Subject: plug-in fan module for our new rack server

We build rack servers for data centres. A failed fan must not stop a machine, so we need a fan module that a technician can swap while the server runs. We will buy 100,000 a year, at about 28 euros each ex works.

Each module must move enough air to carry off 250 W at a 15 K rise, against 300 Pa. If one rotor stops, air must keep flowing until the swap. The disks next to the bay lose speed when shaken, so keep vibration out of the chassis. Intake air is 0 to 60 °C, and the module runs non-stop for five years.

The bay is 66.6 mm wide and 64.6 mm high inside. At its back are two shrouded headers of 2 x 3 pins, 2 mm pitch, 48.4 mm apart and 7.8 mm above the floor. Each may sit 0.25 mm off in any direction. A pin reaches 4 mm into its socket, carries 3.5 A at 12 V, with one supply pin per header, and takes up to 6 N to mate. The mating plane lies 138 mm behind the bay's mouth; beside and below the headers, 4 mm beyond it is free. The roof has two slots, 5 mm wide and 24 mm apart, with their locking edges 126.3 mm from that plane.

Up to 30 mm may stand out from the mouth. The limit on mass is 550 g. Removal takes one hand, no tool and at most 15 N from the thumb. The grip must survive a 120 N pull and 40 N downwards.

The pins are live: plugging in must not dip the 12 V rail, and the module must be earthed first. The aisle end must keep up the chassis's shielding and stop a 6 mm probe. Plastics are to be UL 94 V-0.

We expect a maker with the trade's usual machining, casting, pressing, moulding, rubber, winding, electronics and finishing shops, and catalogue suppliers.

# The design

**What the bay and the aisle ask**

- Air: at 60 °C it weighs 1.06 kg/m³, so 250 W / (1.06 kg/m³ x 1,005 J/kgK x 15 K) = 15.6 l/s, or 0.94 m³/min.
- Mating: 6 pins x 6 N = 36 N a socket, 72 N for both.
- Grip: I size for 150 N outwards and 50 N down, above the 120 and 40 N asked.
- Current: 3.5 A a header at most, so 3.5 x 12 = 42 W is the most one motor can have.

**Sixteen litres a second, with one rotor dead**

1. **Two fans in line.** One large fan fails the dead-rotor rule. Two side by side would have to be about 30 mm each, and a stopped one lets air run back. In line, each fan uses the whole section, and one still blows through the other when it stops.

2. **The 60 mm size, 38 deep.** A 70 mm frame does not enter the bay. Each fan is to give 1.9 m³/min free and 700 Pa blocked. On a straight line between these, 0.94 m³/min leaves 700 x (1 - 0.94/1.9) = 354 Pa a fan in air of 1.2 kg/m³, and 354 x 1.06/1.2 = about 310 Pa at 60 °C. That is an estimate, before the losses of the guard and of a stopped rotor.

3. **Two equal fans.** A counter-rotating pair needs a second impeller and frame mould. I put nine vanes behind each rotor to take out the swirl, so one set of tools makes 200,000 fans a year. This serves the price. Five blades and nine vanes share no factor, so the blades never all pass vanes together. The blade tips run 0.53 mm from the bore.

4. **Ball bearings.** Five years non-stop at 16,000 rpm rules out plain bearings for me. Two 693 bearings sit in a brass tube moulded into the frame, and a spring of about 4 N takes out their play.

5. **A current limit on the board.** It holds each motor to 3.3 A, and a soft-start switch charges the board's capacitors slowly after the pins meet. Neither is in the model yet; the board is drawn bare.

**Steel, rubber and air in two millimetres**

6. **A folded steel sleeve, 66 x 64 x 132 mm.** With 0.6 mm of running play in height, (64 - 60)/2 = 2 mm is left above and below a fan. Steel of 0.8 leaves 1.2 mm of free space; a cast or moulded wall of 1.5 would leave 0.5. Steel also shields. Galvanised DX51D in one thickness serves cover, tray and guard.

7. **Fans hung on silicone.** Four mounts join the fans to ears folded from the cover, and four couplers join fan to fan. Apart from the leads, only rubber and foam bridge the gap to the steel.

8. **Foam round the joint of the fans.** The open gap round a fan is 64.4 x 62.4 - 60 x 60 = about 420 mm², a quarter of the fan's annulus of 1,580 mm². Left open, it would lead air back round the fans. Foam of 3 mm is squeezed to 2.2 at the sides, and 1.8 to 1.2 above and below.

9. **Two halves, parted near mid-height.** A closed box would have to take the fans in past its own ears. Here the cover carries the fans and the tray carries the sockets.

10. **Countersunk screws with small heads.** The sleeve has 0.3 mm to spare at each side, so the heads lie 0.1 mm under the face.

**One finger, one thumb, live pins**

11. **Handle and latch above a step in the guard.** A bail across the face would stand before the air holes. The guard steps back under the roof, and the handle fills the 10.8 mm between its shelf and the cover. It stands 24 mm out of the bay. A finger hooks behind an 8 mm lip: 150 N at mid-height gives 150 x 4 / 49 mm³ = 12 MPa at its root.

12. **A hinged latch with a coil spring.** A tongue moulded in one with the handle would be simpler. For 5 mm at the pad it bends by only about 1.4 mm at the barbs, and a module lifted against the roof needs 1.6. The hinged lever turns 7.5° and sinks the whole barb 0.4 mm below the sleeve's top. The spring gives 10 N at rest and 16 N pressed; at the pad that is 10 x 22.5/38 = 6 N to 16 x 22.5/38 = 9.5 N.

13. **Sockets that float.** Each moves 0.6 mm sideways and 0.3 mm up and down in its holder. Sideways the 0.25 mm asked is not all: the module itself can stand 0.3 mm off the bay's middle. A float of 0.4 would fall 0.15 mm short of the two together.

14. **Earth first.** Gaskets on both walls are fully inside the bay 11 mm before home. The pins are only 4 mm deep in the sockets.

15. **A guard with 80 square holes of 4.8 mm.** Their 1,840 mm² exceeds the fan's annulus.

**200,000 fans and 100,000 sleeves a year**

- Cover, tray, guard: progressive dies. They ask for one thickness, 0.8 bend radii and reliefs beside the flanges; screw collars are tapped in the die.
- Fan frame and impeller: PBT-GF30 V0, moulded round the brass tube and bush. Vanes must not overlap along the axis, nor blades; two slides form the frame's waist.
- Handle, latch, holders, lead guide: PC-ABS V0 in moulds without slides, so every shape must draw up or down.
- Tube and bush: turned brass. Shaft: turned, hardened and ground. Rotor cup: drawn steel.
- Mounts and couplers: pressed silicone, with tails to pull the barbs through. Foam and label: die-cut.
- Driver board: four layers, made in our electronics shop. Springs: coiled.
- Bought: wound stators, magnets, bearings, circlips, shims, screws, sockets, gaskets, shrink sleeve.

**Getting two fans into a closed sleeve**

1. Mould frame and impeller round their inserts. Solder the board to the stator and bond the stator on the tube.
2. Press shaft and cup into the rotor, bond the magnet, and balance with putty in two planes.
3. Fit bearings, spring, rotor, shim and circlip; run the fan, then close the tube with the label.
4. Join the fans with the couplers, with the lead guide between them. Stick on the foam.
5. Lay the cover on its back, slide the fans in between slip sheets and pull the mounts through. Add latch, spring and handle, then the guard, and screw them to the cover.
6. Slide the holders under the tray's hooks and screw them down.
7. Lower the upper half into the tray, snap in the sockets, drive the four screws in the tray's walls and stick on the gaskets.

**What holds and what is still open**

- Bay: met. 66 x 64 mm in 66.6 x 64.6; 67 over the gaskets, which are squeezed. The tray reaches 2.5 mm past the mating plane, of 4 free.
- Standing out: met, 24 mm of 30.
- Mass: met, about 490 g of 550.
- Header offset: up and down, 0.3 mm covers the 0.25 only with the module on the bay's floor. Lifted against the roof, it stands 0.25 + 0.6 = 0.85 mm off: missed, so a spring on the cover must hold it down. Sideways too the float leaves only 0.05 mm, and the tolerances of tray and holder are still to be added up: with the module against one wall, the header stands 0.25 + 0.3 = 0.55 mm off, and the socket can move 0.6. This costs the ribs behind its rim a little of their hold: at the end of the float, one of them still overlaps the rim by 1.0 mm. There one of the two arms no longer reaches over the socket; the other bends along with it and still bites 0.5 mm. The socket's lead-in of 0.4 mm is too small for a header 0.55 mm off: it must grow, unless the buyer's shroud has its own. In depth, the barbs' 0.3 mm of play covers the 0.25; whether the contacts grip a pin less than 3.5 mm deep is to be worked out.
- Removal: met for the tool, as none is needed, and for the thumb, 6 to 9.5 N of 15 at the middle of the pad by calculation, if it presses before the finger pulls. Pulling with one hand is to be tested.
- Probe: met; the holes are 4.8 mm and the corner reliefs 2.1 mm wide.
- Earth before power: met by position.
- Pin current: 3.3 A of 3.5 by the board's setting, to be tested. The margin is thin: if the limit's tolerance comes out above 6%, the setting must come down.
- Airflow, flow with one rotor stopped, inrush, shielding, vibration, temperature and life: to be tested. First I must work out the mounts' resonance, the winding's heat and 43,800 hours of grease life. The roof gap, half a wave long at 2.3 GHz, needs a gasket.
- Pull and downward load: the lip's 12 MPa leaves out its sharp inner corner, which needs a radius. The handle's screws are still to be calculated, and the whole path needs a proof pull.
- V-0: moulded plastics and sockets are of the grade; its listing at 1 mm of wall, and at 0.5 mm in the sockets, is to be checked. Grades for foam, gaskets, silicone, stator insulation, label, leads and shrink sleeve are still to be settled.
- Price: not costed. Equal fans, one sheet thickness and moulds with few slides serve it.

Trade-offs I accept: the guard's step shades the top of the rear fan's inlet. The lead guide stands in the air between the fans. The barbs bite 1.0 mm in this bay, and lose bite as a bay gets higher.

design.py (build123d, millimetres) builds the pieces and their assembly, and ends with product, the parts list, where each made piece names the folder of its shop programs. Its other words: bodies: what moves as one, the first standing still; joins: how the copies of a body hold; joints: a tree, each at 0 in the pose drawn; stops: copies that meet at the end of a range; springs: their two ends; cables: drawn only; order: each copy with the way it comes from, and how far; show: about six seconds of the product at work; part_of: the larger machine; yearly: how many are made in a year; spec: the ratings, loads, sizes and flows of such a product; tools: tool points with their payload. Part 1 of 2:

FILE: design.py
"""Hot-plug server fan module: two 60 x 38 fans in line, hung on rubber in a folded steel sleeve."""
from math import cos, radians, sin, tan

from build123d import *


# Sleeve. Its socket end is y = 0
WIDTH, HEIGHT, LENGTH = 66, 64, 132
T, BEND_R = 0.8, 0.8
RELIEF = BEND_R + T + 0.5  # from a flange's outer face to the edge beside it
SIDE, AXIS = WIDTH / 2, HEIGHT / 2
SEAM, SEAM_GAP = 30, 0.2
TOP_LIP_W, TOP_LIP_H, TOP_LIP_R = 59, 3, 1.2
SIDE_LIP_W, SIDE_LIP_TOP, SIDE_LIP_R = 2.45, 60.2, 0.7
EAR_IN, EAR_LOW, EAR_TOP, EAR_CHAMFER, EAR_HOLE = 18.8, 51, 62.2, 4.5, 5.5
WINDOW_LOW, WINDOW_IN, BRIDGE = 49.8, 30.7, 12
TOP_HOLE_AT, TOP_HOLE_D = (14.6, 14.7), 5.5
JOGGLE_Z, JOGGLE_ANGLE = 28.4, 30
LAP_TOP, LAP_LOW, LAP_FRONT, LAP_END, LAP_R = 27.2, 19.4, -7.5, 9, 2.5
LAP_SCREW, TRAY_SCREW, COVER_SCREW = (-3.5, 23), (112, 23), (112, 46)  # y, z
SCREW, COLLAR_H = (3, 4, 4.5), 1  # diameter, length, head
HANDLE_SCREW, HOLDER_SCREW, GUARD_SCREW = (3, 8, 4.5), (2, 5, 3.5), (2.9, 9.5, 5.5)  # thread-forming
HEAD_T, HEAD_RIM, SUNK, SINK = 0.65, 0.1, 0.1, 0.55  # undercut heads for thin sheet; they lie SUNK under its face
HANDLE_SCREW_Y, HOLDER_SCREW_Y, PILOT = 116, 4.8, 0.8
PEG_Y, PEG_D, PEG_H = -2.5, 2.5, 0.45  # a half-shear under each hook keeps the holder from turning
FLOOR_FRONT, NOTCH_W, NOTCH_MOUTH, NOTCH_STEP, NOTCH_END = -4.4, 20.4, 27, -0.5, 5
NOSE_Y, NOSE_LOW, NOSE_TOP, NECK_Y = -8.5, 4.2, 16.2, -5
SIDE_SLOT = (3, 11.8, 13, 3)  # y, z, length, height
HOOK_W, HOOK_H, HOOK_L = 7.5, 4.4, 3.8
HOOK_Y = FLOOR_FRONT - RELIEF

# Fan, size 60 x 38: holes of 4.4 on a 50 square. Its outlet face is z = 0.
FAN, FAN_DEPTH, FAN_R, FAN_PITCH, FAN_HOLE = 60, 38, 3.5, 50, 4.4
FLANGE, FLATS, RING_R, BORE_R, FLARE_R, BELL = 4, 57, 29.9, 28.4, 31, 2.2
HUB_R, HUB_WALL, BASE_T, GROOVE_R, GROOVE_H = 17.4, 1.5, 1.6, 15.2, 0.5
VANES, VANE_START, VANE_H = 9, 24, 12.5
VANE_RADII = (16.5, 22.5, 32)
VANE_ROWS = [(0, (8, -24, -45), (8, 3.5, 2)),  # height; at each radius the angle, and the thickness in degrees
             (FLANGE, (8, -24, -45), (10, 4.8, 3)),
             (6, (5, -28.5, -50), (10.7, 5.4, 3.6)),
             (8.25, (1, -35, -57), (11.5, 6, 4.3)),
             (10.5, (-5, -43, -66), (12.3, 6.8, 5)),
             (VANE_H, (-11, -52, -75), (13, 7.5, 5.8))]
VANE_BACK = (16, -19, -41.5)  # where the two mould halves shut behind a vane
TOOTH_R, TOOTH_W, TOOTH_TURN = 28.8, 3.4, 9
LEAD_ANGLE, LEAD_NOTCH, LEAD_NOTCH_R = -31, 32, 22
LEAD_SLOT_X, LEAD_SLOT = -19.2, 3.4  # in the inlet flange, for the leads of the fan behind
LABEL_D, LABEL_T = 29, 0.1
DRAFT, BORE_DRAFT = 0.6, 1
FAN_Y, FAN_GAP = 11.5, 4
STACK_END = FAN_Y + 2 * FAN_DEPTH + FAN_GAP
STACK_MID = (FAN_Y + STACK_END) / 2

# Motor and impeller
SHAFT_D, SHAFT_SLIP, SHAFT_PRESS, SHAFT_LOW, ROTOR_TOP = 3, 0.01, 0.015, 1, 36
BEARING_D, BEARING_GLUE, BEARING_W, BEARING_Z = 8, 0.02, 4, (3.2, 21.5)  # size 693
BALL_R, BALL_D = 2.75, 1.6
CLIP_GROOVE, CLIP_SLOT, CLIP_T, CLIP_LUG = 2.8, 0.5, 0.4, 1.9  # DIN 471, 3 x 0.4
SHIM_D, SHIM_T = 6, 0.5  # DIN 988; it keeps the circlip's lugs off the outer ring
CLIP_Z = BEARING_Z[0] - SHIM_T - CLIP_T
TUBE_D, TUBE_SEAT, TUBE_BORE, WAIST_D, WAIST_Z = 11, 10, 7, 10, (4, 6)
TUBE_TOP = BEARING_Z[1] + BEARING_W
BOARD_D, BOARD_HOLE, BOARD_T, BOARD_Z = 31, 11.4, 1, 9.5
BOSS_TOP, SPACER_D = BOARD_Z - 0.3, 12.6  # the board lies on the stator's spacer, clear of the frame
STATOR_D, STATOR_Z, STATOR_H, POLE_W, COIL_OUT, PIN_X, PIN_D = 25.2, 15.5, 10, 4, 2.5, 8.5, 0.8
SHOE_T, SHOE_SHIFT, SHOE_GAP = 1.3, 0.4, 2  # the air gap narrows the way the rotor turns, so that it parks off its dead point
PAD_R, PAD_PITCH, PAD_HOLE = 13, 11, 1
STATOR_GLUE, MAGNET_GLUE, CUP_GLUE = 0.04, 0.05, 0.2  # play for the glue, on the diameter
MAGNET_T, MAGNET_H, ROTOR_Z = 1.2, 12, 14
CUP_D, CUP_T, CUP_R, CUP_TOP, CUP_HOLE, CUP_PRESS = 31.2, 1.2, 2.8, 31, 6.5, 0.03
BUSH_D, SPIGOT_D, SPIGOT_LEAD, BUSH_LOW, BUSH_KNURL = 9, CUP_HOLE + CUP_PRESS, 0.2, 29.5, 34
DECK_T, NOSE_R, NOSE_RIBS = 1.6, 14.2, 10
VENT_D, VENT_R = 4, 9.5  # in every second pocket of the hub, to cool the winding
BLADES, TIP_R, SHUT_OFF = 5, 27.9, 62
BLADE_RADII = (16.4, 22.5, 29)
BLADE_ROWS = [(ROTOR_Z, (4, 0, 0), (4, 3.2, 3)),
              (21, (15, 14, 17), (7, 5.5, 4.5)),
              (27.5, (31, 31, 36), (8, 6.5, 5.5)),
              (34, (52, 52, 58), (5.5, 4.8, 4.5))]
SPRING_D, SPRING_WIRE, SPRING_L = 4.1, 0.4, BUSH_LOW - TUBE_TOP

# Rubber and foam
HEAD_D, HEAD_H, SHOULDER_D, COLLAR_D, STANDOFF, BARB_D, BARB_H = 10, 1.5, 8, 6.6, 2, 6, 2.5
TAIL_D, TAIL_L = 3, 12  # each barb is pulled home by its tail, which stays between the flanges
EAR_Y = FAN_Y - STANDOFF - T
FOAM_T, FOAM_W, FOAM_H, FOAM_Z = 3, 4, 38, 30
SIDE_SEAL, FLAT_SEAL = (FAN, BRIDGE, FOAM_T), (WIDTH - 2 * T, BRIDGE, 1.8)  # a band round the joint of the fans
GASKET, GASKET_Y = (56, 4, 0.5), 119  # it earths the sleeve to the bay before the sockets mate

# Guide that keeps the rear fan's leads out of the front impeller
GUIDE_R, GUIDE_W, GUIDE_H, GUIDE_WALL = (15, 31), 7.6, 3.6, 1.2
STRAP_R, CHEEK_R, CHEEK_H, EYE_D, EYE_GRIP = (24, 27), (16, 19), 2, 9, 0.2

# Socket, 2 x 3 on the 2 mm grid for a shrouded header with 0.5 square pins, and its holder
SOCKET_X, SOCKET_Z, SOCKET_Y, GRID = 24.2, 7.8, -6, 2
SOCKET_W, SOCKET_H, SOCKET_L, SOCKET_LEAD, FUNNEL = 6.6, 4.6, 13, 0.4, 1.6
FLOAT_X, FLOAT_Z, RIM_PLAY = 0.6, 0.3, 0.1  # the socket floats each way; its rim slides in two close grooves and keeps it square
RIM_W, RIM_H, RIM_T, RIM_GAP = 11, 8.8, 1.2, 5.6
HOLDER_Y, HOLDER_END, HOLDER_H, HOLDER_WALL, HOLDER_FLOOR, TOE_T, TOE_LOW = 0.5, 9, 10.8, 1.3, 1.2, 2.5, 1.7
HOLDER_OUT, HOLDER_IN, TOE_IN, STEP_IN, STEP_H, CHANNEL = 7.2, 7.8, 8.8, 9.8, 6.7, 9
RIM_Y = HOLDER_Y + HOLDER_WALL + RIM_PLAY / 2
BACK_Y, BACK_T, BACK_H = RIM_Y + RIM_T + RIM_PLAY / 2, 1.2, 9.8  # two ribs behind the rim take the mating force
ARM_Y, ARM_W, ARM_T, ARM_BARB = BACK_Y + BACK_T + 1, 2, 1, 0.5  # two arms centre the socket and keep it down
HOLDER_BOSS = 4.2  # the socket's rim straddles it, with room to float
SLEEVE_AT, SLEEVE_D, SLEEVE_L = (-26.3, 5, 17.4), 5, 4.6

# Guard, handle and latch
FIT = 0.2
RISER_Y, FACE_Y, SHELF_Z = 97, 130.4, 52.4  # the guard shuts the whole sleeve: a face, a shelf for the handle, and a riser
GUARD_X, RISER_X = SIDE - T - RELIEF, SIDE - T - FIT
FACE_FLANGE, SHELF_FLANGE = (125.4, 2), (124.4, 18)  # y and z of their free corners; the shelf's flanges tie handle, cover and tray
MESH, MESH_PITCH, MESH_COUNT, MESH_Z = 4.8, 5.8, (10, 8), 26
LUG_W, LUG_X, LUG_H = 8, 18, 0.7
HANDLE_W, HANDLE_T, HANDLE_Y, HANDLE_END = 34, 2.4, RISER_Y + T + FIT, 156
HANDLE_H, HANDLE_DROP, LIP_H, LIP_T = HEIGHT - T - SHELF_Z, 5, 8, 3
HANDLE_BOSS, RIB_T, RIB_H = 6.6, 1.4, 3
GUARD_SCREW_AT, GUARD_SCREW_HOLE = (22, 112), 3.2
LEVER_W, LEVER_T, LEVER_END, PIVOT_D, PIVOT_L = 28.4, 2, 146, 3, 33.6
PIVOT_Y, PIVOT_Z, LEVER_Z = 102, HEIGHT - T - PIVOT_D / 2, HEIGHT - T - LEVER_T
COIL_Y, COIL_D, COIL_WIRE, COIL_Z = 124.5, 8, 0.7, 53.4
CATCH_X, CATCH_W, CATCH_Y, CATCH_L, CATCH_H, RAMP = 12, 4.2, 120, 7, 1.6, 30
CATCH_WINDOW = (CATCH_X, CATCH_Y - CATCH_L / 2 + FIT, CATCH_W + 4 * FIT, CATCH_L + 4 * FIT)  # x, y, width, length
STOP_X, STOP_T, STOP_FROM, STOP_LAND, RELEASE = 7, 1.2, 118, (134, 141), 7.5  # the pad's stop, and the lever's angle there

ON_BASE = (Align.CENTER, Align.CENTER, Align.MIN)


def polar(r, angle):
    return r * cos(radians(angle)), r * sin(radians(angle))


def lean(height, angle=DRAFT):
    return height * tan(radians(angle))


def box(x, y, z):
    """A block between two values on each axis."""
    return Solid.make_box(*(abs(b - a) for a, b in (x, y, z)), Plane((min(x), min(y), min(z))))


def folded(plane, points, length):
    """Sheet whose middle line runs through the points, carried along the plane's normal."""
    with BuildPart() as sheet:
        with BuildSketch(plane):
            with BuildLine():
                FilletPolyline(*points, radius=BEND_R + T / 2)
            trace(line_width=T)
        extrude(amount=length, dir=plane.z_dir)
    return sheet.part


def outline(corners):
    """A face through corners (u, v) or (u, v, radius)."""
    with BuildSketch() as face:
        with BuildLine():
            Polyline(*[c[:2] for c in corners], close=True)
        make_face()
        for u, v, r in (c for c in corners if len(c) == 3):
            fillet(face.vertices().sort_by_distance((u, v, 0))[0], r)
    return face.sketch


def mirrored(half):
    return [*half, *[(-c[0], *c[1:]) for c in half[::-1]]]


def revolved(corners, angle=360):
    """A body of revolution about z through corners (r, z) or (r, z, radius)."""
    with BuildPart() as body:
        with BuildSketch(Plane.XZ):
            add(outline(corners))
        revolve(axis=Axis.Z, revolution_arc=angle)
    return body.part


def ring(outer, inner, low, high):
    return revolved([(inner / 2, low), (outer / 2, low), (outer / 2, high), (inner / 2, high)])


def arc(radii, angles):
    return Edge.make_three_point_arc(*map(polar, radii, angles))


def between(first, second, z):
    """The face between two arcs, at height z."""
    with BuildSketch(Plane.XY.offset(z)) as face:
        with BuildLine():
            add([first, second])
            Line(first @ 0, second @ 0)
            Line(first @ 1, second @ 1)
        make_face()
    return face.sketch


def aerofoil(radii, rows):
    """A vane or blade, lofted through its rows."""
    with BuildPart() as foil:
        loft([between(*[arc(radii, [a + s * t / 2 for a, t in zip(angles, thick)]) for s in (-1, 1)], z) for z, angles, thick in rows])
    return foil.part


def sink_sizes(screw):
    """Hole and mouth of the countersink for a screw."""
    mouth = screw[2] + 2 * (HEAD_RIM + SUNK)
    return mouth - 2 * SINK, mouth


def countersink(screw):
    """What is cut from sheet whose outer face is z = 0."""
    hole, mouth = sink_sizes(screw)
    return revolved([(0, 0), (mouth / 2, 0), (hole / 2, -SINK), (hole / 2, -T), (0, -T)])


def on_wall(y, z, x=SIDE):
    return Plane.YZ.offset(x) * Pos(y, z)


def collar():
    """A tapped collar behind sheet whose outer face is z = 0."""
    return ring(SCREW[0] + T, SCREW[0], -T - COLLAR_H, 0)


def make_cover():
    wall, top = SIDE - T / 2, HEIGHT - T / 2
    drop = T / 2 / tan(radians(JOGGLE_ANGLE))
    root = EAR_Y - BEND_R
    with BuildPart() as ear:
        add(folded(Plane.XY.offset(EAR_LOW), [(wall, root - 1), (wall, EAR_Y + T / 2), (EAR_IN, EAR_Y + T / 2)], EAR_TOP - EAR_LOW))
        chamfer(ear.edges().filter_by(Axis.Y).group_by(Axis.X)[0].sort_by(Axis.Z)[0], EAR_CHAMFER)
        with Locations(Plane.XZ * Pos(FAN_PITCH / 2, AXIS + FAN_PITCH / 2)):
            Hole(EAR_HOLE / 2, LENGTH)
    with BuildPart() as lip:
        add(folded(Plane.XY.offset(SEAM), [(wall, RELIEF), (wall, T / 2), (SIDE - SIDE_LIP_W, T / 2)], SIDE_LIP_TOP - SEAM))
        fillet(lip.edges().filter_by(Axis.Y).group_by(Axis.X)[0], SIDE_LIP_R)
    with BuildPart() as cover:
        add(folded(Plane.XZ.offset(-LENGTH), [(0, top), (wall, top), (wall, SEAM)], LENGTH - RELIEF))
        add(folded(Plane.YZ, [(RELIEF, top), (T / 2, top), (T / 2, HEIGHT - TOP_LIP_H)], TOP_LIP_W / 2))
        fillet(cover.edges().filter_by_position(Axis.Y, 0, T).filter_by(Axis.Y).group_by(Axis.Z)[0].sort_by(Axis.X)[-1], TOP_LIP_R)
        add(lip.part)
        # a window beside each fan gives the metal for an ear
        window = box((WINDOW_IN, WIDTH), (root - 0.5, STACK_MID - BRIDGE / 2), (WINDOW_LOW, 2 * HEIGHT))
        middle = Plane.XZ.offset(-STACK_MID)
        add([window, window.mirror(middle)], mode=Mode.SUBTRACT)
        add([ear.part, ear.part.mirror(middle)])
        # the lap, joggled in by one thickness, with a tapped collar
        add(folded(Plane.XZ.offset(-LAP_END), [(wall, SEAM), (wall, JOGGLE_Z + drop), (wall - T, JOGGLE_Z - drop), (wall - T, LAP_LOW)], LAP_END - RELIEF))
        with BuildSketch(Plane.YZ.offset(SIDE - T)):
            add(outline([(LAP_END, LAP_LOW), (LAP_END, LAP_TOP), (LAP_FRONT, LAP_TOP, LAP_R), (LAP_FRONT, LAP_LOW, T)]))
        extrude(amount=T, dir=(-1, 0, 0))
        with Locations(on_wall(*LAP_SCREW, SIDE - T)):
            Hole(SCREW[0] / 2, 2 * T)
            add(collar())
        add(on_wall(*COVER_SCREW) * countersink(SCREW), mode=Mode.SUBTRACT)
        with Locations((*CATCH_WINDOW[:2], HEIGHT)):
            Box(*CATCH_WINDOW[2:], 4 * T, mode=Mode.SUBTRACT)
        mirror(about=Plane.YZ)
        with Locations((*TOP_HOLE_AT, HEIGHT)):
            Hole(TOP_HOLE_D / 2, 2 * T)
        add(Pos(0, HANDLE_SCREW_Y, HEIGHT) * countersink(HANDLE_SCREW), mode=Mode.SUBTRACT)
    return cover.part


def tray_wall():
    """The tray's wall above its bend, as (y, z, radius), from front to rear."""
    top, foot = SEAM - SEAM_GAP, BEND_R + T
    return [(FLOOR_FRONT, foot), (FLOOR_FRONT, NOSE_LOW, 0.5), (NOSE_Y, NOSE_LOW, 1), (NOSE_Y, NOSE_TOP, 1), (NECK_Y, NOSE_TOP, 0.5),
            (NECK_Y, NOSE_TOP + 1.4, 0.5), (LAP_FRONT, LAP_LOW, 1), (LAP_FRONT, LAP_TOP, LAP_R),
            (LAP_END + 0.5, LAP_TOP, 0.5), (LAP_END + 0.5, top, 0.5), (LENGTH, top, 1), (LENGTH, foot)]


NOTCH = [(NOTCH_W / 2, NOTCH_END, 1), (NOTCH_W / 2, NOTCH_STEP, 2), (NOTCH_MOUTH / 2, FLOOR_FRONT, 2)]
FLOOR_SLOT = (LUG_X, FACE_Y - T / 2, LUG_W + 2 * FIT, T + FIT)  # x, y, width, length; for the guard


def make_tray():
    wall, foot = SIDE - T / 2, BEND_R + T
    with BuildPart() as tray:
        with BuildSketch():
            add(outline([(0, NOTCH_END), *NOTCH, (SIDE - foot, FLOOR_FRONT), (SIDE - foot, LENGTH), (0, LENGTH)]))
            with Locations(FLOOR_SLOT[:2]):
                Rectangle(*FLOOR_SLOT[2:], mode=Mode.SUBTRACT)
        extrude(amount=T, dir=(0, 0, 1))
        add(Pos(SOCKET_X, HOLDER_SCREW_Y) * Rot(180, 0, 0) * countersink(HOLDER_SCREW), mode=Mode.SUBTRACT)
        with Locations((SOCKET_X, PEG_Y)):
            Cylinder(PEG_D / 2, T + PEG_H, align=ON_BASE)
            Cylinder(PEG_D / 2 - 0.05, PEG_H, align=ON_BASE, mode=Mode.SUBTRACT)
        add(folded(Plane.XZ.offset(-LENGTH), [(SIDE - 2 * foot, T / 2), (wall, T / 2), (wall, foot + T)], LENGTH - FLOOR_FRONT))
        with BuildSketch(Plane.YZ.offset(SIDE)):
            add(outline(tray_wall()))
            with Locations(SIDE_SLOT[:2]):
                RectangleRounded(*SIDE_SLOT[2:], 0.5, mode=Mode.SUBTRACT)
        extrude(amount=T, dir=(-1, 0, 0))
        add([on_wall(*at) * countersink(SCREW) for at in (LAP_SCREW, TRAY_SCREW)], mode=Mode.SUBTRACT)
        hook = [(FLOOR_FRONT, T / 2), (HOOK_Y + T / 2, T / 2), (HOOK_Y + T / 2, HOOK_H - T / 2), (HOOK_Y + HOOK_L, HOOK_H - T / 2)]
        add(folded(Plane.YZ.offset(SOCKET_X - HOOK_W / 2), hook, HOOK_W))
        mirror(about=Plane.YZ)
    return tray.part


def make_screw(d, length, head, pan=False):
    """Countersunk, with the top of its head at z = 0; a pan head stands on z = 0."""
    r, rim = d / 2, head / 2
    top = 0.8 * d if pan else 0
    crown = [(rim, top, 1), (rim, 0), (r, 0)] if pan else [(rim, 0), (rim, -HEAD_RIM), (rim + HEAD_RIM - HEAD_T, -HEAD_T), (r, -HEAD_T)]
    with BuildPart() as screw:
        add(revolved([(0, top), *crown, (r, 0.3 - length), (r - 0.3, -length), (0, -length)]))
        with BuildSketch(Plane.XY.offset(top)):
            Rectangle(0.8 * d, 0.2 * d)
            Rectangle(0.2 * d, 0.8 * d)
        extrude(amount=-d / 3, mode=Mode.SUBTRACT)
    return screw.part


def pilot(d, depth):
    """The hole for a thread-forming screw that comes down through z = 0."""
    r, mouth = PILOT * d / 2, d / 2 + 0.1
    return revolved([(0, 0), (mouth, 0), (r, r - mouth), (r - lean(depth), -depth), (0, -depth)])


def between_flanges(reach):
    """The waist round the fan's ring, which the mould's slides form."""
    low = [FLANGE - lean(r - FAN_PITCH / 2 ** 0.5, 2) for r in (RING_R, reach)]
    return revolved([(RING_R, low[0]), (reach, low[1]), (reach, FAN_DEPTH - low[1]), (RING_R, FAN_DEPTH - low[0])])


def behind_vane():
    """The room behind a vane, which the mould forms from the inlet side."""
    back = arc(VANE_RADII, VANE_BACK)
    with BuildPart() as room:
        loft([between(arc(VANE_RADII, angles), arc(VANE_RADII, [a + 8 for a in VANE_BACK]), z) for z, angles, _ in VANE_ROWS[1:]])
        with Locations(back.arc_center):
            Cone(back.radius - lean(FLANGE, 2), back.radius + lean(VANE_H, 2), FLANGE + VANE_H, align=ON_BASE, mode=Mode.INTERSECT)
    return room.part


# The knurl on the moulded-in end is drawn plain
TUBE_OUTSIDE = [(TUBE_D / 2, 0), (TUBE_D / 2, WAIST_Z[0]), (WAIST_D / 2, WAIST_Z[0]), (WAIST_D / 2, WAIST_Z[1]), (TUBE_D / 2, WAIST_Z[1]),
                (TUBE_D / 2, STATOR_Z), (TUBE_SEAT / 2, STATOR_Z), (TUBE_SEAT / 2, TUBE_TOP - 0.3), (TUBE_SEAT / 2 - 0.3, TUBE_TOP)]

def make_frame():
    hub_in, boss, slope = HUB_R - HUB_WALL, TUBE_D / 2 + HUB_WALL, lean(VANE_H, BORE_DRAFT)
    hub_top, bell = HUB_R + slope, FAN_DEPTH - BELL
    inlet_side = revolved([(hub_top + 1.5 * slope, 0), (BORE_R - 1.5 * slope, 0), (BORE_R - 0.03, VANE_H), (hub_top + 0.03, VANE_H)])
    pads = behind_vane().cut(inlet_side).solids()  # behind each vane the walls are drafted the other way
    vane = [aerofoil(VANE_RADII, VANE_ROWS[:2]), aerofoil(VANE_RADII, VANE_ROWS[1:])]  # straight at the outlet, then curved into the swirl
    with BuildPart() as air:
        with BuildSketch(Plane.XY.offset(VANE_H)) as flats:
            Rectangle(FLATS, FLATS)
        extrude(amount=FAN_DEPTH, taper=-BORE_DRAFT)
        extrude(flats.sketch, amount=-FAN_DEPTH, taper=-BORE_DRAFT)
        add(revolved([(HUB_R, 0), (FLARE_R, 0), (BORE_R + lean(VANE_H - FLANGE, BORE_DRAFT), FLANGE), (BORE_R, VANE_H),
                      (BORE_R + lean(bell - VANE_H, BORE_DRAFT), bell), (BORE_R + BELL, FAN_DEPTH), (0, FAN_DEPTH), (0, VANE_H), (hub_top, VANE_H)]), mode=Mode.INTERSECT)
        with PolarLocations(0, VANES, VANE_START):
            for solid in (*pads, *vane):
                add(solid, mode=Mode.SUBTRACT)
        with BuildSketch():
            with PolarLocations(TOOTH_R, VANES, VANE_START + TOOTH_TURN):
                Polygon((0, 0), (TOOTH_W, -TOOTH_W / 2), (TOOTH_W, TOOTH_W / 2), align=None)
        extrude(amount=FLANGE, taper=-BORE_DRAFT, mode=Mode.SUBTRACT)
    with BuildPart() as frame:
        with BuildSketch(Plane.XY.offset(FLANGE + 0.5)):
            RectangleRounded(FAN, FAN, FAN_R)
        extrude(amount=-FLANGE - 0.5, taper=DRAFT)
        with BuildSketch(Plane.XY.offset(FLANGE + 0.5)):
            Circle(FAN / 2)
        extrude(amount=FAN_DEPTH / 2 - FLANGE - 0.5)
        with GridLocations(FAN_PITCH, FAN_PITCH, 2, 2):
            Cone(FAN_HOLE / 2 + lean(FLANGE), FAN_HOLE / 2 - lean(FLANGE), 2 * FLANGE, align=ON_BASE, mode=Mode.SUBTRACT)
        mirror(about=Plane.XY.offset(FAN_DEPTH / 2))
        add([between_flanges(FAN), air.part], mode=Mode.SUBTRACT)
        # the motor base: a cup with a boss round the bearing tube
        add(revolved([(0, 0), *TUBE_OUTSIDE[:5], (TUBE_D / 2, BOSS_TOP), (boss, BOSS_TOP), (boss + lean(BOSS_TOP, BORE_DRAFT), BASE_T, 0.6),
                      (hub_in, BASE_T), (hub_in + slope, VANE_H), (0, VANE_H)]), mode=Mode.SUBTRACT)
        add(revolved([(GROOVE_R, 0), (hub_in, 0), (hub_in - 0.1, GROOVE_H), (GROOVE_R + 0.1, GROOVE_H)]), mode=Mode.SUBTRACT)
        add(lead_notch(), mode=Mode.SUBTRACT)
        with BuildSketch(Plane.XY.offset(FAN_DEPTH - FLANGE - 1)):
            with Locations((LEAD_SLOT_X, -FAN / 2)):
                RectangleRounded(LEAD_SLOT, 2 * LEAD_SLOT, 0.8)
        extrude(amount=2 * FLANGE, taper=-DRAFT, mode=Mode.SUBTRACT)
    return frame.part


def lead_notch():
    high = FLANGE - 0.2
    notch = revolved([(GROOVE_R, 0), (LEAD_NOTCH_R, 0), (LEAD_NOTCH_R - 2, high), (GROOVE_R, high)], LEAD_NOTCH)
    return Rot(0, 0, LEAD_ANGLE - LEAD_NOTCH / 2) * notch


def make_tube():
    r, low, high = (BEARING_D + BEARING_GLUE) / 2, BEARING_Z[0] + BEARING_W, BEARING_Z[1]
    return revolved([*TUBE_OUTSIDE, (r + 0.2, TUBE_TOP), (r, TUBE_TOP - 0.2), (r, high), (TUBE_BORE / 2, high),
                     (TUBE_BORE / 2, low), (r, low), (r, 0.2), (r + 0.2, 0)])


def make_bearing_outer():
    with BuildPart() as outer:
        add(ring(BEARING_D, 6.6, 0, BEARING_W))
        chamfer(outer.edges().filter_by(GeomType.CIRCLE).group_by(SortBy.RADIUS)[-1], 0.15)
        add(ring(6.6, 4.7, 0.3, BEARING_W - 0.3))  # shields
        with Locations((0, 0, BEARING_W / 2)):
            Torus(BALL_R, BALL_D / 2)
    return outer.part


def make_bearing_inner():
    with BuildPart() as inner:
        add(ring(4.5, SHAFT_D, 0, BEARING_W))
        with Locations((0, 0, BEARING_W / 2)):
            Torus(BALL_R, BALL_D / 2 + 0.02, mode=Mode.SUBTRACT)
    return inner.part


def make_shaft():
    r, end, groove = (SHAFT_D - SHAFT_SLIP) / 2, (SHAFT_D + SHAFT_PRESS) / 2, CLIP_Z
    return revolved([(0, SHAFT_LOW), (r - 0.3, SHAFT_LOW), (r, SHAFT_LOW + 0.6), (r, groove), (CLIP_GROOVE / 2, groove),
                     (CLIP_GROOVE / 2, groove + CLIP_SLOT), (r, groove + CLIP_SLOT), (r, BUSH_LOW), (end, BUSH_LOW),
                     (end, ROTOR_TOP - 0.6), (r - 0.3, ROTOR_TOP), (0, ROTOR_TOP)])


def make_clip():
    with BuildPart() as clip:
        with BuildSketch():
            with Locations((0, -0.15)):
                Circle(2.05)
            Rectangle(4.2, 4, align=(Align.CENTER, Align.MIN))
            Circle(CLIP_GROOVE / 2 + CLIP_LUG, mode=Mode.INTERSECT)
            Circle(CLIP_GROOVE / 2, mode=Mode.SUBTRACT)
            Rectangle(0.8, 4, align=(Align.CENTER, Align.MIN), mode=Mode.SUBTRACT)
            with Locations((-1.25, 1.9), (1.25, 1.9)):
                Circle(0.5, mode=Mode.SUBTRACT)
        extrude(amount=CLIP_T)
    return clip.part


def make_shim():
    return ring(SHIM_D, SHAFT_D, 0, SHIM_T)


def make_spring():
    return ring(SPRING_D, SPRING_D - 2 * SPRING_WIRE, 0, SPRING_L)


# The knurl on the flange is drawn plain
BUSH_OUTSIDE = [(SPIGOT_D / 2, BUSH_LOW + SPIGOT_LEAD), (SPIGOT_D / 2, CUP_TOP), (BUSH_D / 2, CUP_TOP), (BUSH_D / 2, BUSH_KNURL),
                (SPIGOT_D / 2, BUSH_KNURL), (SPIGOT_D / 2, ROTOR_TOP)]


def make_bush():
    return revolved([(SHAFT_D / 2, BUSH_LOW), (SPIGOT_D / 2 - SPIGOT_LEAD, BUSH_LOW), *BUSH_OUTSIDE, (SHAFT_D / 2, ROTOR_TOP)])


VENTS = [(*polar(VENT_R, (2 * k + 0.5) * 360 / NOSE_RIBS), CUP_TOP) for k in range(NOSE_RIBS // 2)]


def make_cup():
    r, hole = CUP_D / 2, CUP_HOLE / 2
    with BuildPart() as cup:
        add(revolved([(hole, CUP_TOP), (r, CUP_TOP, CUP_R + CUP_T), (r, ROTOR_Z),
                      (r - CUP_T, ROTOR_Z), (r - CUP_T, CUP_TOP - CUP_T, CUP_R), (hole, CUP_TOP - CUP_T)]))
        with Locations(*VENTS):
            Hole(VENT_D / 2, 2 * CUP_T)
    return cup.part


def make_magnet():
    """It seats where the cup's bottom radius begins; the ledge under it takes the balancing putty of the second plane."""
    outer, top = CUP_D - 2 * CUP_T - MAGNET_GLUE, CUP_TOP - CUP_T - CUP_R
    return ring(outer, outer - 2 * MAGNET_T, top - MAGNET_H, top)


def under_blade():
    """The room under a blade, which the mould forms from below."""
    with BuildPart() as room:
        loft([between(arc(BLADE_RADII, angles), arc(BLADE_RADII, [SHUT_OFF + 8] * 2 + [SHUT_OFF + 10]), z) for z, angles, _ in BLADE_ROWS])
        split(bisect_by=Plane(Pos(0, 0, BLADE_ROWS[-1][0]) * Rot(0, 0, SHUT_OFF) * Rot(92, 0, 0)))
    return room.part


def make_impeller():
    deck, boss, seat, edge = CUP_TOP + DECK_T, BUSH_D / 2 + DECK_T, (CUP_D + CUP_GLUE) / 2, BLADE_ROWS[-1][0]
    hub, slope = HUB_R, lean(edge - ROTOR_Z, BORE_DRAFT)
    blade = aerofoil(BLADE_RADII, BLADE_ROWS) & revolved([(seat + 0.9, ROTOR_Z), (TIP_R, ROTOR_Z), (TIP_R + slope, edge), (seat + 0.9, edge)])
    with BuildPart() as impeller:
        add(revolved([(seat + lean(CUP_TOP - CUP_R - ROTOR_Z, BORE_DRAFT), ROTOR_Z), (hub + slope, ROTOR_Z), (hub - lean(ROTOR_TOP - edge, BORE_DRAFT), ROTOR_TOP, 1.8),
                      (NOSE_R + 0.1, ROTOR_TOP), (NOSE_R, deck, 0.6), (boss + 0.1, deck, 0.6), (boss, ROTOR_TOP, 0.4),
                      *BUSH_OUTSIDE[:1:-1], (seat - lean(CUP_R, BORE_DRAFT), CUP_TOP, CUP_R)]))
        with BuildSketch(Plane.XY.offset(deck - 0.5)):  # ribs; the pockets between them take balancing putty
            with PolarLocations((NOSE_R + boss) / 2, NOSE_RIBS):
                Rectangle(NOSE_R - boss + 1, 1)
        extrude(amount=3)
        with Locations(*VENTS):
            Cone(VENT_D / 2, VENT_D / 2 + lean(2 * DECK_T), 2 * DECK_T, align=ON_BASE, mode=Mode.SUBTRACT)
        relief = under_blade() & revolved([(hub - 1.5 * slope, ROTOR_Z), (hub + 1, ROTOR_Z), (hub + 1, edge), (hub - 0.03, edge)])
        with PolarLocations(0, BLADES):
            add(relief, mode=Mode.SUBTRACT)  # under each blade the hub is drafted the other way
            add(blade)
    return impeller.part


def make_stator():
    """Four laminated poles, their coils, the insulator's spacer, and the two pins that end the winding."""
    with BuildSketch() as shoe:
        with Locations((0, SHOE_SHIFT)):
            Circle(STATOR_D / 2)
        Circle(STATOR_D / 2 - SHOE_T, mode=Mode.SUBTRACT)
        with Locations((SHOE_GAP / 2 ** 0.5, 0)):
            Rectangle(STATOR_D, STATOR_D, -45, align=Align.MIN, mode=Mode.INTERSECT)
    with BuildPart() as stator:
        with PolarLocations(PIN_X + 0.3, 4):
            with Locations((0, 0, STATOR_Z + STATOR_H / 2)):
                Box(3.4, POLE_W + 2 * COIL_OUT, STATOR_H + 2 * COIL_OUT)
        fillet(stator.edges().filter_by(lambda e: e.length < POLE_W), 2)
        with BuildSketch(Plane.XY.offset(STATOR_Z)):
            with PolarLocations(0, 4):
                add(shoe.sketch)
            with PolarLocations(STATOR_D / 4, 4):
                Rectangle(STATOR_D / 2 - 1, POLE_W)
            Circle(TUBE_SEAT / 2 + 2)
            Circle((TUBE_SEAT + STATOR_GLUE) / 2, mode=Mode.SUBTRACT)
        extrude(amount=STATOR_H)
        add(ring(SPACER_D, BOARD_HOLE, BOARD_Z + BOARD_T, STATOR_Z))
        with Locations((-PIN_X, 0, BOARD_Z - 1), (PIN_X, 0, BOARD_Z - 1)):
            Cylinder(PIN_D / 2, STATOR_Z - BOARD_Z, align=ON_BASE)
    return stator.part


LEAD_PADS = [polar(PAD_R, LEAD_ANGLE + (k - 1.5) * PAD_PITCH) for k in range(4)]  # red, black, yellow, blue


def make_board():
    with BuildPart() as board:
        with BuildSketch():
            Circle(BOARD_D / 2)
            Circle(BOARD_HOLE / 2, mode=Mode.SUBTRACT)
            with Locations((-PIN_X, 0), (PIN_X, 0), *LEAD_PADS):
                Circle(PAD_HOLE / 2, mode=Mode.SUBTRACT)
        extrude(amount=BOARD_T)
    return board.part


def make_label():
    with BuildPart() as label:
        Cylinder(LABEL_D / 2, LABEL_T, align=(Align.CENTER, Align.CENTER, Align.MAX))
    return label.part


def stem(z):
    """From a collar at height z through a fan's flange to the barb behind it, and its tail."""
    r, end = FAN_HOLE / 2, z + FLANGE
    tip = end + BARB_H + TAIL_L
    return [(COLLAR_D / 2, z), (r, z), (r, end), (BARB_D / 2, end), (BARB_D / 2, end + 0.5),
            (TAIL_D / 2, end + BARB_H), (TAIL_D / 2, tip - 1), (TAIL_D / 2 - 0.5, tip), (0, tip)]


def make_mount():
    ear, neck = -STANDOFF, EAR_HOLE / 2
    return revolved([(0, ear - T - HEAD_H), (HEAD_D / 2, ear - T - HEAD_H, 0.6), (HEAD_D / 2, ear - T), (neck, ear - T), (neck, ear),
                     (SHOULDER_D / 2, ear), (SHOULDER_D / 2, ear + 0.8), *stem(0)])


def make_coupler():
    half = stem(FAN_GAP / 2)
    return revolved([*[(r, -z) for r, z in half[::-1]], *half])


def make_foam(length=FOAM_H, width=FOAM_W, thickness=FOAM_T):
    with BuildPart() as foam:
        Box(length, width, thickness)
    return foam.part


EYE_AT = polar(FAN_PITCH / 2 ** 0.5, -45 - LEAD_ANGLE)


def under_strap():
    """The window in the guide's floor, through which the mould forms the strap."""
    half = GUIDE_W / 2 - GUIDE_WALL
    return box(STRAP_R, (-half, half), (0, GUIDE_H - GUIDE_WALL))


def make_guide():
    """A trough along x from the fan's hub to its rim, with its floor on z = 0. Its eye grips a coupler; its cheeks stand in the hub's notch."""
    (start, end), side = GUIDE_R, (GUIDE_W - GUIDE_WALL) / 2
    with BuildPart() as guide:
        with BuildSketch():
            with Locations((start, 0)):
                Rectangle(end - start, GUIDE_W, align=(Align.MIN, Align.CENTER))
            with Locations(EYE_AT):
                Circle(EYE_D / 2)
        extrude(amount=GUIDE_H, taper=DRAFT)
        with BuildSketch():
            Polygon((STRAP_R[1], -side), (EYE_AT[0] - EYE_D / 2 + 0.5, EYE_AT[1]), EYE_AT, (end - 0.5, -side), align=None)
        extrude(amount=1.5 * GUIDE_WALL, dir=(0, 0, 1))
        with BuildSketch(Plane.XY.offset(GUIDE_WALL)):
            with Locations((start + GUIDE_WALL, 0)):
                Rectangle(end - start, GUIDE_W - 2 * GUIDE_WALL, align=(Align.MIN, Align.CENTER))
        extrude(amount=GUIDE_H, taper=-DRAFT, mode=Mode.SUBTRACT)
        add([box(CHEEK_R, (s * side - GUIDE_WALL / 2, s * side + GUIDE_WALL / 2), (GUIDE_WALL, GUIDE_H + CHEEK_H)) for s in (-1, 1)])
        add(box(STRAP_R, (-side, side), (GUIDE_H - GUIDE_WALL, GUIDE_H)))
        add(under_strap(), mode=Mode.SUBTRACT)
        with Locations(EYE_AT):
            Cone((COLLAR_D - EYE_GRIP) / 2, (COLLAR_D - EYE_GRIP) / 2 + lean(GUIDE_H), GUIDE_H, align=ON_BASE, mode=Mode.SUBTRACT)
    return guide.part


CAVITIES = [((k - 1) * GRID, (row - 0.5) * GRID) for row in (1, 0) for k in range(3)]


def make_socket():
    """Its mating face is y = 0."""
    rim, foot = RIM_Y - SOCKET_Y, T + HOLDER_FLOOR + FLOAT_Z - SOCKET_Z
    with BuildPart() as socket:
        add(box((-SOCKET_W / 2, SOCKET_W / 2), (0, SOCKET_L), (-SOCKET_H / 2, SOCKET_H / 2)))
        chamfer(socket.edges().group_by(Axis.Y)[0], SOCKET_LEAD)
        add(box((-RIM_W / 2, RIM_W / 2), (rim, rim + RIM_T), (foot, foot + RIM_H)))
        add(box((-RIM_GAP / 2, RIM_GAP / 2), (rim, rim + RIM_T), (foot, -SOCKET_H / 2)), mode=Mode.SUBTRACT)
        add(box((-0.8, 0.8), (2.5, rim), (0, SOCKET_H / 2 + 0.7)))  # key
        with BuildSketch(Plane.XZ.offset(-0.9)):
            with Locations(*CAVITIES):
                Rectangle(1.5, 1.5)
        extrude(amount=-SOCKET_L, mode=Mode.SUBTRACT)
        for side, depth, taper in ((0.7, 1, 0), (FUNNEL, (FUNNEL - 0.7) / 2, 45)):  # pin holes and their funnels
            with BuildSketch(Plane.XZ):
                with Locations(*CAVITIES):
                    Rectangle(side, side)
            extrude(amount=-depth, taper=taper, mode=Mode.SUBTRACT)
        with Locations((-GRID, 5, SOCKET_H / 2), (GRID, 5, SOCKET_H / 2)):
            Box(1.5, 2, 1.4, mode=Mode.SUBTRACT)  # lance windows
    return socket.part


def make_contacts():
    with BuildPart() as contacts:
        with BuildSketch(Plane.XZ.offset(-0.9)):
            with Locations(*CAVITIES):
                Rectangle(1.5, 1.5)
                Rectangle(0.5, 0.5, mode=Mode.SUBTRACT)
        extrude(amount=1.5 - SOCKET_L)
    return contacts.part


ARM_X, ARM_Z = SOCKET_W / 2, SOCKET_Z - T + SOCKET_H / 2 + FLOAT_Z
PEG_GROOVE = box((-PEG_D / 2 - 0.05, PEG_D / 2 + 0.05), (HOOK_Y, PEG_Y + PEG_D / 2 + FIT), (-1, PEG_H + 0.15))
HOLDER_WINDOWS = [box(x, (HOLDER_Y - 1.5, HOLDER_Y + HOLDER_WALL + 0.3), (-1, TOE_T + 0.5)) for x in ((-7.7, -5.2), (4.6, 6))]


def arm_room():
    with BuildPart() as room:
        with BuildSketch():
            with Locations((0, ARM_Y + ARM_W / 2)):
                Rectangle(2 * HOLDER_OUT, ARM_W)
        extrude(amount=2 * HOLDER_H, taper=DRAFT)
    return room.part


def holder_pilot():
    return Pos(0, HOLDER_SCREW_Y) * Rot(180, 0, 0) * pilot(*HOLDER_SCREW[:2])

def make_holder_right():
    """Stands on z = 0, with the socket over x = 0."""
    sill, depth, root = SOCKET_Z - T - SOCKET_H / 2 - FLOAT_Z, HOLDER_END - HOLDER_Y, HOLDER_Y + HOLDER_WALL
    middle = ((HOLDER_OUT - HOLDER_IN) / 2, HOLDER_Y + depth / 2)
    foot, tip = ARM_X + lean(ARM_Z), HOLDER_H + 0.6
    with BuildPart() as arms:
        with BuildSketch(Plane.XZ):
            add(outline([(foot, 0), (foot + ARM_T + 0.1, 0), (ARM_X + ARM_T, tip), (ARM_X + 0.1, tip),
                         (ARM_X - ARM_BARB, ARM_Z + 0.4), (ARM_X - ARM_BARB, ARM_Z), (ARM_X, ARM_Z)]))
            mirror(about=Plane.YZ)
        extrude(amount=HOLDER_END, dir=(0, 1, 0))
        add(arm_room(), mode=Mode.INTERSECT)
    with BuildPart() as holder:
        with BuildSketch():
            with Locations(middle):
                Rectangle(HOLDER_OUT + HOLDER_IN, depth)
        extrude(amount=HOLDER_H, taper=DRAFT)
        chamfer(holder.edges().filter_by(Axis.Y).group_by(Axis.Z)[-1], 0.5)
        with BuildSketch():
            with Locations((-(STEP_IN + HOLDER_IN - 1) / 2, middle[1])):
                Rectangle(STEP_IN - HOLDER_IN + 1, depth)
        extrude(amount=STEP_H, taper=DRAFT)
        with BuildSketch(Plane.XY.offset(HOLDER_FLOOR)):
            with Locations((HOLDER_WALL - HOLDER_IN, middle[1])):  # the outer wall is thinner, so that the rim can float
                Rectangle(HOLDER_IN - HOLDER_WALL + RIM_W / 2 + FLOAT_X, depth - 2 * HOLDER_WALL, align=(Align.MIN, Align.CENTER))
        extrude(amount=HOLDER_H, taper=-DRAFT, mode=Mode.SUBTRACT)
        with BuildSketch(Plane.XY.offset(sill)):
            Rectangle(CHANNEL, 3 * HOLDER_END)
        extrude(amount=HOLDER_H, taper=-DRAFT, mode=Mode.SUBTRACT)
        with BuildSketch(Plane.XY.offset(HOLDER_FLOOR)):  # ribs behind the rim
            with Locations((middle[0], BACK_Y + BACK_T / 2)):
                Rectangle(HOLDER_OUT + HOLDER_IN - HOLDER_WALL, BACK_T)
            Rectangle(SOCKET_W + 2 * FLOAT_X, 2 * HOLDER_END, mode=Mode.SUBTRACT)
        extrude(amount=BACK_H - HOLDER_FLOOR, taper=DRAFT)
        with BuildSketch(Plane.XZ.offset(-HOLDER_Y - 0.5)):  # toe
            add(outline([(-TOE_IN, 0), (HOLDER_OUT, 0), (HOLDER_OUT, 1), (HOLDER_OUT - 1.8, TOE_T),
                         (-CHANNEL / 2, TOE_T), (-CHANNEL / 2, TOE_LOW), (-TOE_IN, TOE_LOW)]))
        extrude(amount=HOLDER_Y + 0.5 - (HOOK_Y + T + BEND_R), dir=(0, -1, 0))
        with BuildSketch():
            with Locations((0, root)):
                Rectangle(2 * foot, depth, align=(Align.CENTER, Align.MIN))
        extrude(amount=HOLDER_H, taper=-DRAFT, mode=Mode.SUBTRACT)
        add(arms.part)
        add([*HOLDER_WINDOWS, PEG_GROOVE], mode=Mode.SUBTRACT)
        with BuildSketch():  # the screw's boss
            with Locations((0, HOLDER_SCREW_Y)):
                Circle(HOLDER_BOSS / 2)
                Rectangle(HOLDER_BOSS, HOLDER_SCREW_Y - root + 0.5, align=(Align.CENTER, Align.MAX))
        extrude(amount=sill, taper=DRAFT)
        add(holder_pilot(), mode=Mode.SUBTRACT)
    return holder.part


def make_holder_left():
    return mirror(make_holder_right(), Plane.YZ)


def make_sleeve():
    return ring(SLEEVE_D, SLEEVE_D - 0.8, -SLEEVE_L / 2, SLEEVE_L / 2)


MESH_HOLES = [(p.position.X, MESH_Z + p.position.Y) for p in GridLocations(MESH_PITCH, MESH_PITCH, *MESH_COUNT).local_locations]


def make_guard():
    wall, face, shelf, riser = SIDE - 1.5 * T, FACE_Y - T / 2, SHELF_Z - T / 2, RISER_Y + T / 2
    top, wing = HEIGHT - T, SHELF_Z - T + RELIEF
    with BuildPart() as face_flange:
        add(folded(Plane.XY.offset(FACE_FLANGE[1]), [(GUARD_X - 1, face), (wall, face), (wall, FACE_FLANGE[0])], SHELF_Z - RELIEF - FACE_FLANGE[1]))
        fillet(face_flange.edges().filter_by(Axis.X).group_by(Axis.Y)[0], LAP_R)
    with BuildPart() as shelf_flange:
        add(folded(Plane.XZ.offset(-SHELF_FLANGE[0]), [(GUARD_X - 1, shelf), (wall, shelf), (wall, SHELF_FLANGE[1])], SHELF_FLANGE[0] - RISER_Y - RELIEF))
        fillet(shelf_flange.edges().filter_by(Axis.X).group_by(Axis.Z)[0], LAP_R)
    with BuildPart() as guard:
        add(folded(Plane.YZ, [(face, T), (face, shelf), (riser, shelf), (riser, top)], GUARD_X))
        add([face_flange.part, shelf_flange.part, box((LUG_X - LUG_W / 2, LUG_X + LUG_W / 2), (FACE_Y - T, FACE_Y), (T - LUG_H, T))])
        with BuildSketch(Plane.XZ.offset(-RISER_Y)):
            add(outline([(GUARD_X, wing), (RISER_X, wing), (RISER_X, top, 1), (GUARD_X, top)]))
        extrude(amount=T, dir=(0, 1, 0))
        with Locations(*[on_wall(*at, SIDE - T) for at in (TRAY_SCREW, COVER_SCREW)]):
            Hole(SCREW[0] / 2, 2 * T)
            add(collar())
        with Locations((*GUARD_SCREW_AT, SHELF_Z)):
            Hole(GUARD_SCREW_HOLE / 2, 2 * T)
        mirror(about=Plane.YZ)
        with BuildSketch(Plane.XZ.offset(-FACE_Y)):
            with Locations(*MESH_HOLES):
                Rectangle(MESH, MESH)
        extrude(amount=T, mode=Mode.SUBTRACT)
    return guard.part


HANDLE_PILOTS = [Pos(s * GUARD_SCREW_AT[0], GUARD_SCREW_AT[1]) * Rot(180, 0, 0) * pilot(GUARD_SCREW[0], HANDLE_H) for s in (-1, 1)]


def make_handle():
    """A tub for the latch, with a lip for a finger under its end; its underside is z = 0."""
    side, seat = HANDLE_W / 2, PIVOT_D / 2 + FIT
    with BuildPart() as handle:
        with BuildSketch():
            with Locations((0, (HANDLE_Y + HANDLE_END) / 2)):
                RectangleRounded(HANDLE_W, HANDLE_END - HANDLE_Y, LIP_T / 2)
            with Locations((-GUARD_SCREW_AT[0], GUARD_SCREW_AT[1]), GUARD_SCREW_AT):
                Circle(HANDLE_BOSS / 2)
        extrude(amount=HANDLE_H, taper=DRAFT)
        with BuildSketch():
            with Locations((0, GUARD_SCREW_AT[1])):
                Rectangle(2 * GUARD_SCREW_AT[0], HANDLE_BOSS - 1)
        extrude(amount=HANDLE_T)
        with BuildSketch():
            with Locations((0, HANDLE_END - LIP_T / 2)):
                SlotOverall(HANDLE_W, LIP_T)
        extrude(amount=-LIP_H, taper=DRAFT)
        fillet(handle.edges().group_by(Axis.Z)[0], 1)
        with BuildSketch(Plane.XY.offset(HANDLE_T)):
            with Locations((0, PIVOT_Y - seat)):
                Rectangle(HANDLE_W - 2 * HANDLE_T, HANDLE_END - HANDLE_T - PIVOT_Y + seat, align=(Align.CENTER, Align.MIN))
        extrude(amount=HANDLE_H, taper=-DRAFT, mode=Mode.SUBTRACT)
        with BuildSketch(Plane.XY.offset(PIVOT_Z - SHELF_Z - seat)):  # the pivot's slot, which the cover shuts
            with Locations((0, PIVOT_Y)):
                Rectangle(HANDLE_W + 2, 2 * seat)
        extrude(amount=HANDLE_H, taper=-DRAFT, mode=Mode.SUBTRACT)
        with BuildSketch(Plane.YZ):
            Polygon((LEVER_END, HANDLE_H), (HANDLE_END, HANDLE_H - HANDLE_DROP), (HANDLE_END, HANDLE_H), align=None)
        extrude(amount=side, both=True, mode=Mode.SUBTRACT)
        with Locations((0, HANDLE_SCREW_Y)):
            Cone(HANDLE_BOSS / 2, HANDLE_BOSS / 2 - lean(HANDLE_H), HANDLE_H, align=ON_BASE)
            Box(RIB_T, HANDLE_SCREW_Y - HANDLE_Y - 1, HANDLE_T + RIB_H, align=(Align.CENTER, Align.MAX, Align.MIN))
        add([Pos(0, HANDLE_SCREW_Y, HANDLE_H) * pilot(HANDLE_SCREW[0], HANDLE_SCREW[1] + 0.5), *HANDLE_PILOTS], mode=Mode.SUBTRACT)
        with Locations((0, COIL_Y, COIL_Z - SHELF_Z)):
            Cylinder(COIL_D / 2 + FIT, HANDLE_T, align=ON_BASE, mode=Mode.SUBTRACT)
    return handle.part


def make_latch():
    """A lever; its underside is z = 0."""
    top, pivot, gap = LEVER_T + T + CATCH_H, PIVOT_Z - LEVER_Z, LEVER_Z - SHELF_Z - HANDLE_T
    land = [(y, lean(y - PIVOT_Y, RELEASE) + pivot - (gap + pivot) / cos(radians(RELEASE))) for y in STOP_LAND]
    with BuildPart() as latch:
        with BuildSketch():
            add(outline(mirrored([(LEVER_W / 2, PIVOT_Y), (LEVER_W / 2, LEVER_END, 4)])))
            with Locations((0, HANDLE_SCREW_Y)):
                Circle(HANDLE_BOSS / 2 + 0.7, mode=Mode.SUBTRACT)
        extrude(amount=LEVER_T, dir=(0, 0, 1))
        with Locations((0, PIVOT_Y, pivot)):
            Cylinder(PIVOT_D / 2, PIVOT_L, rotation=(0, 90, 0))
        with Locations((0, COIL_Y)):
            Cone(COIL_D / 2 - COIL_WIRE - 3 * FIT, COIL_D / 2 - COIL_WIRE - FIT, 1.5, align=(Align.CENTER, Align.CENTER, Align.MAX))
        for x in (-CATCH_X, CATCH_X):
            with BuildSketch(Plane.YZ.offset(x)):
                start = CATCH_Y - CATCH_L
                add(outline([(start, LEVER_T), (CATCH_Y, LEVER_T), (CATCH_Y, top), (start + (top - LEVER_T) / tan(radians(RAMP)), top)]))
            extrude(amount=CATCH_W / 2, both=True)
        for x in (-STOP_X, STOP_X):
            with BuildSketch(Plane.YZ.offset(x)):
                add(outline([(STOP_FROM, 0), *land, (STOP_LAND[1], 0)]))
            extrude(amount=STOP_T / 2, both=True)
        with Locations(*[(0, LEVER_END - 2.5 * k, LEVER_T) for k in range(1, 5)]):  # thumb grooves
            Cylinder(0.5, LEVER_W - 8, rotation=(0, 90, 0), mode=Mode.SUBTRACT)
    return latch.part


def make_coil():
    return ring(COIL_D, COIL_D - 2 * COIL_WIRE, 0, LEVER_Z - COIL_Z)


def on_axis(y):
    """A place on the fans' axis, with z toward the inlet and y up."""
    return Plane((0, y, AXIS), x_dir=(-1, 0, 0), z_dir=(0, 1, 0)).location


FANS = [on_axis(FAN_Y), on_axis(FAN_Y + FAN_DEPTH + FAN_GAP) * Rot(0, 0, -90)]  # leads at the lower left and lower right
CORNERS = [Pos(x * FAN_PITCH / 2, y * FAN_PITCH / 2) for y in (1, -1) for x in (1, -1)]
GUIDE = FANS[1] * Pos(0, 0, -GUIDE_H) * Rot(0, 0, LEAD_ANGLE)
SOCKETS = [Pos(x, SOCKET_Y, SOCKET_Z) for x in (-SOCKET_X, SOCKET_X)]

if __name__ == "__main__":
    frame, tube, stator, board, label = make_frame(), make_tube(), make_stator(), make_board(), make_label()
    impeller, bush, shaft, cup, magnet = make_impeller(), make_bush(), make_shaft(), make_cup(), make_magnet()
    outer, inner, spring, clip = make_bearing_outer(), make_bearing_inner(), make_spring(), make_clip()
    mount, coupler, foam, screw, socket, contacts = make_mount(), make_coupler(), make_foam(), make_screw(*SCREW), make_socket(), make_contacts()
    shim, holder_screw, side_seal, flat_seal = make_shim(), make_screw(*HOLDER_SCREW), make_foam(*SIDE_SEAL), make_foam(*FLAT_SEAL)
    guard_screw, gasket = make_screw(*GUARD_SCREW, pan=True), make_foam(*GASKET)
    foam_x, foam_z = (FAN / 2 + SIDE - T) / 2, (FAN / 2 + AXIS - T) / 2  # foam is drawn unsqueezed
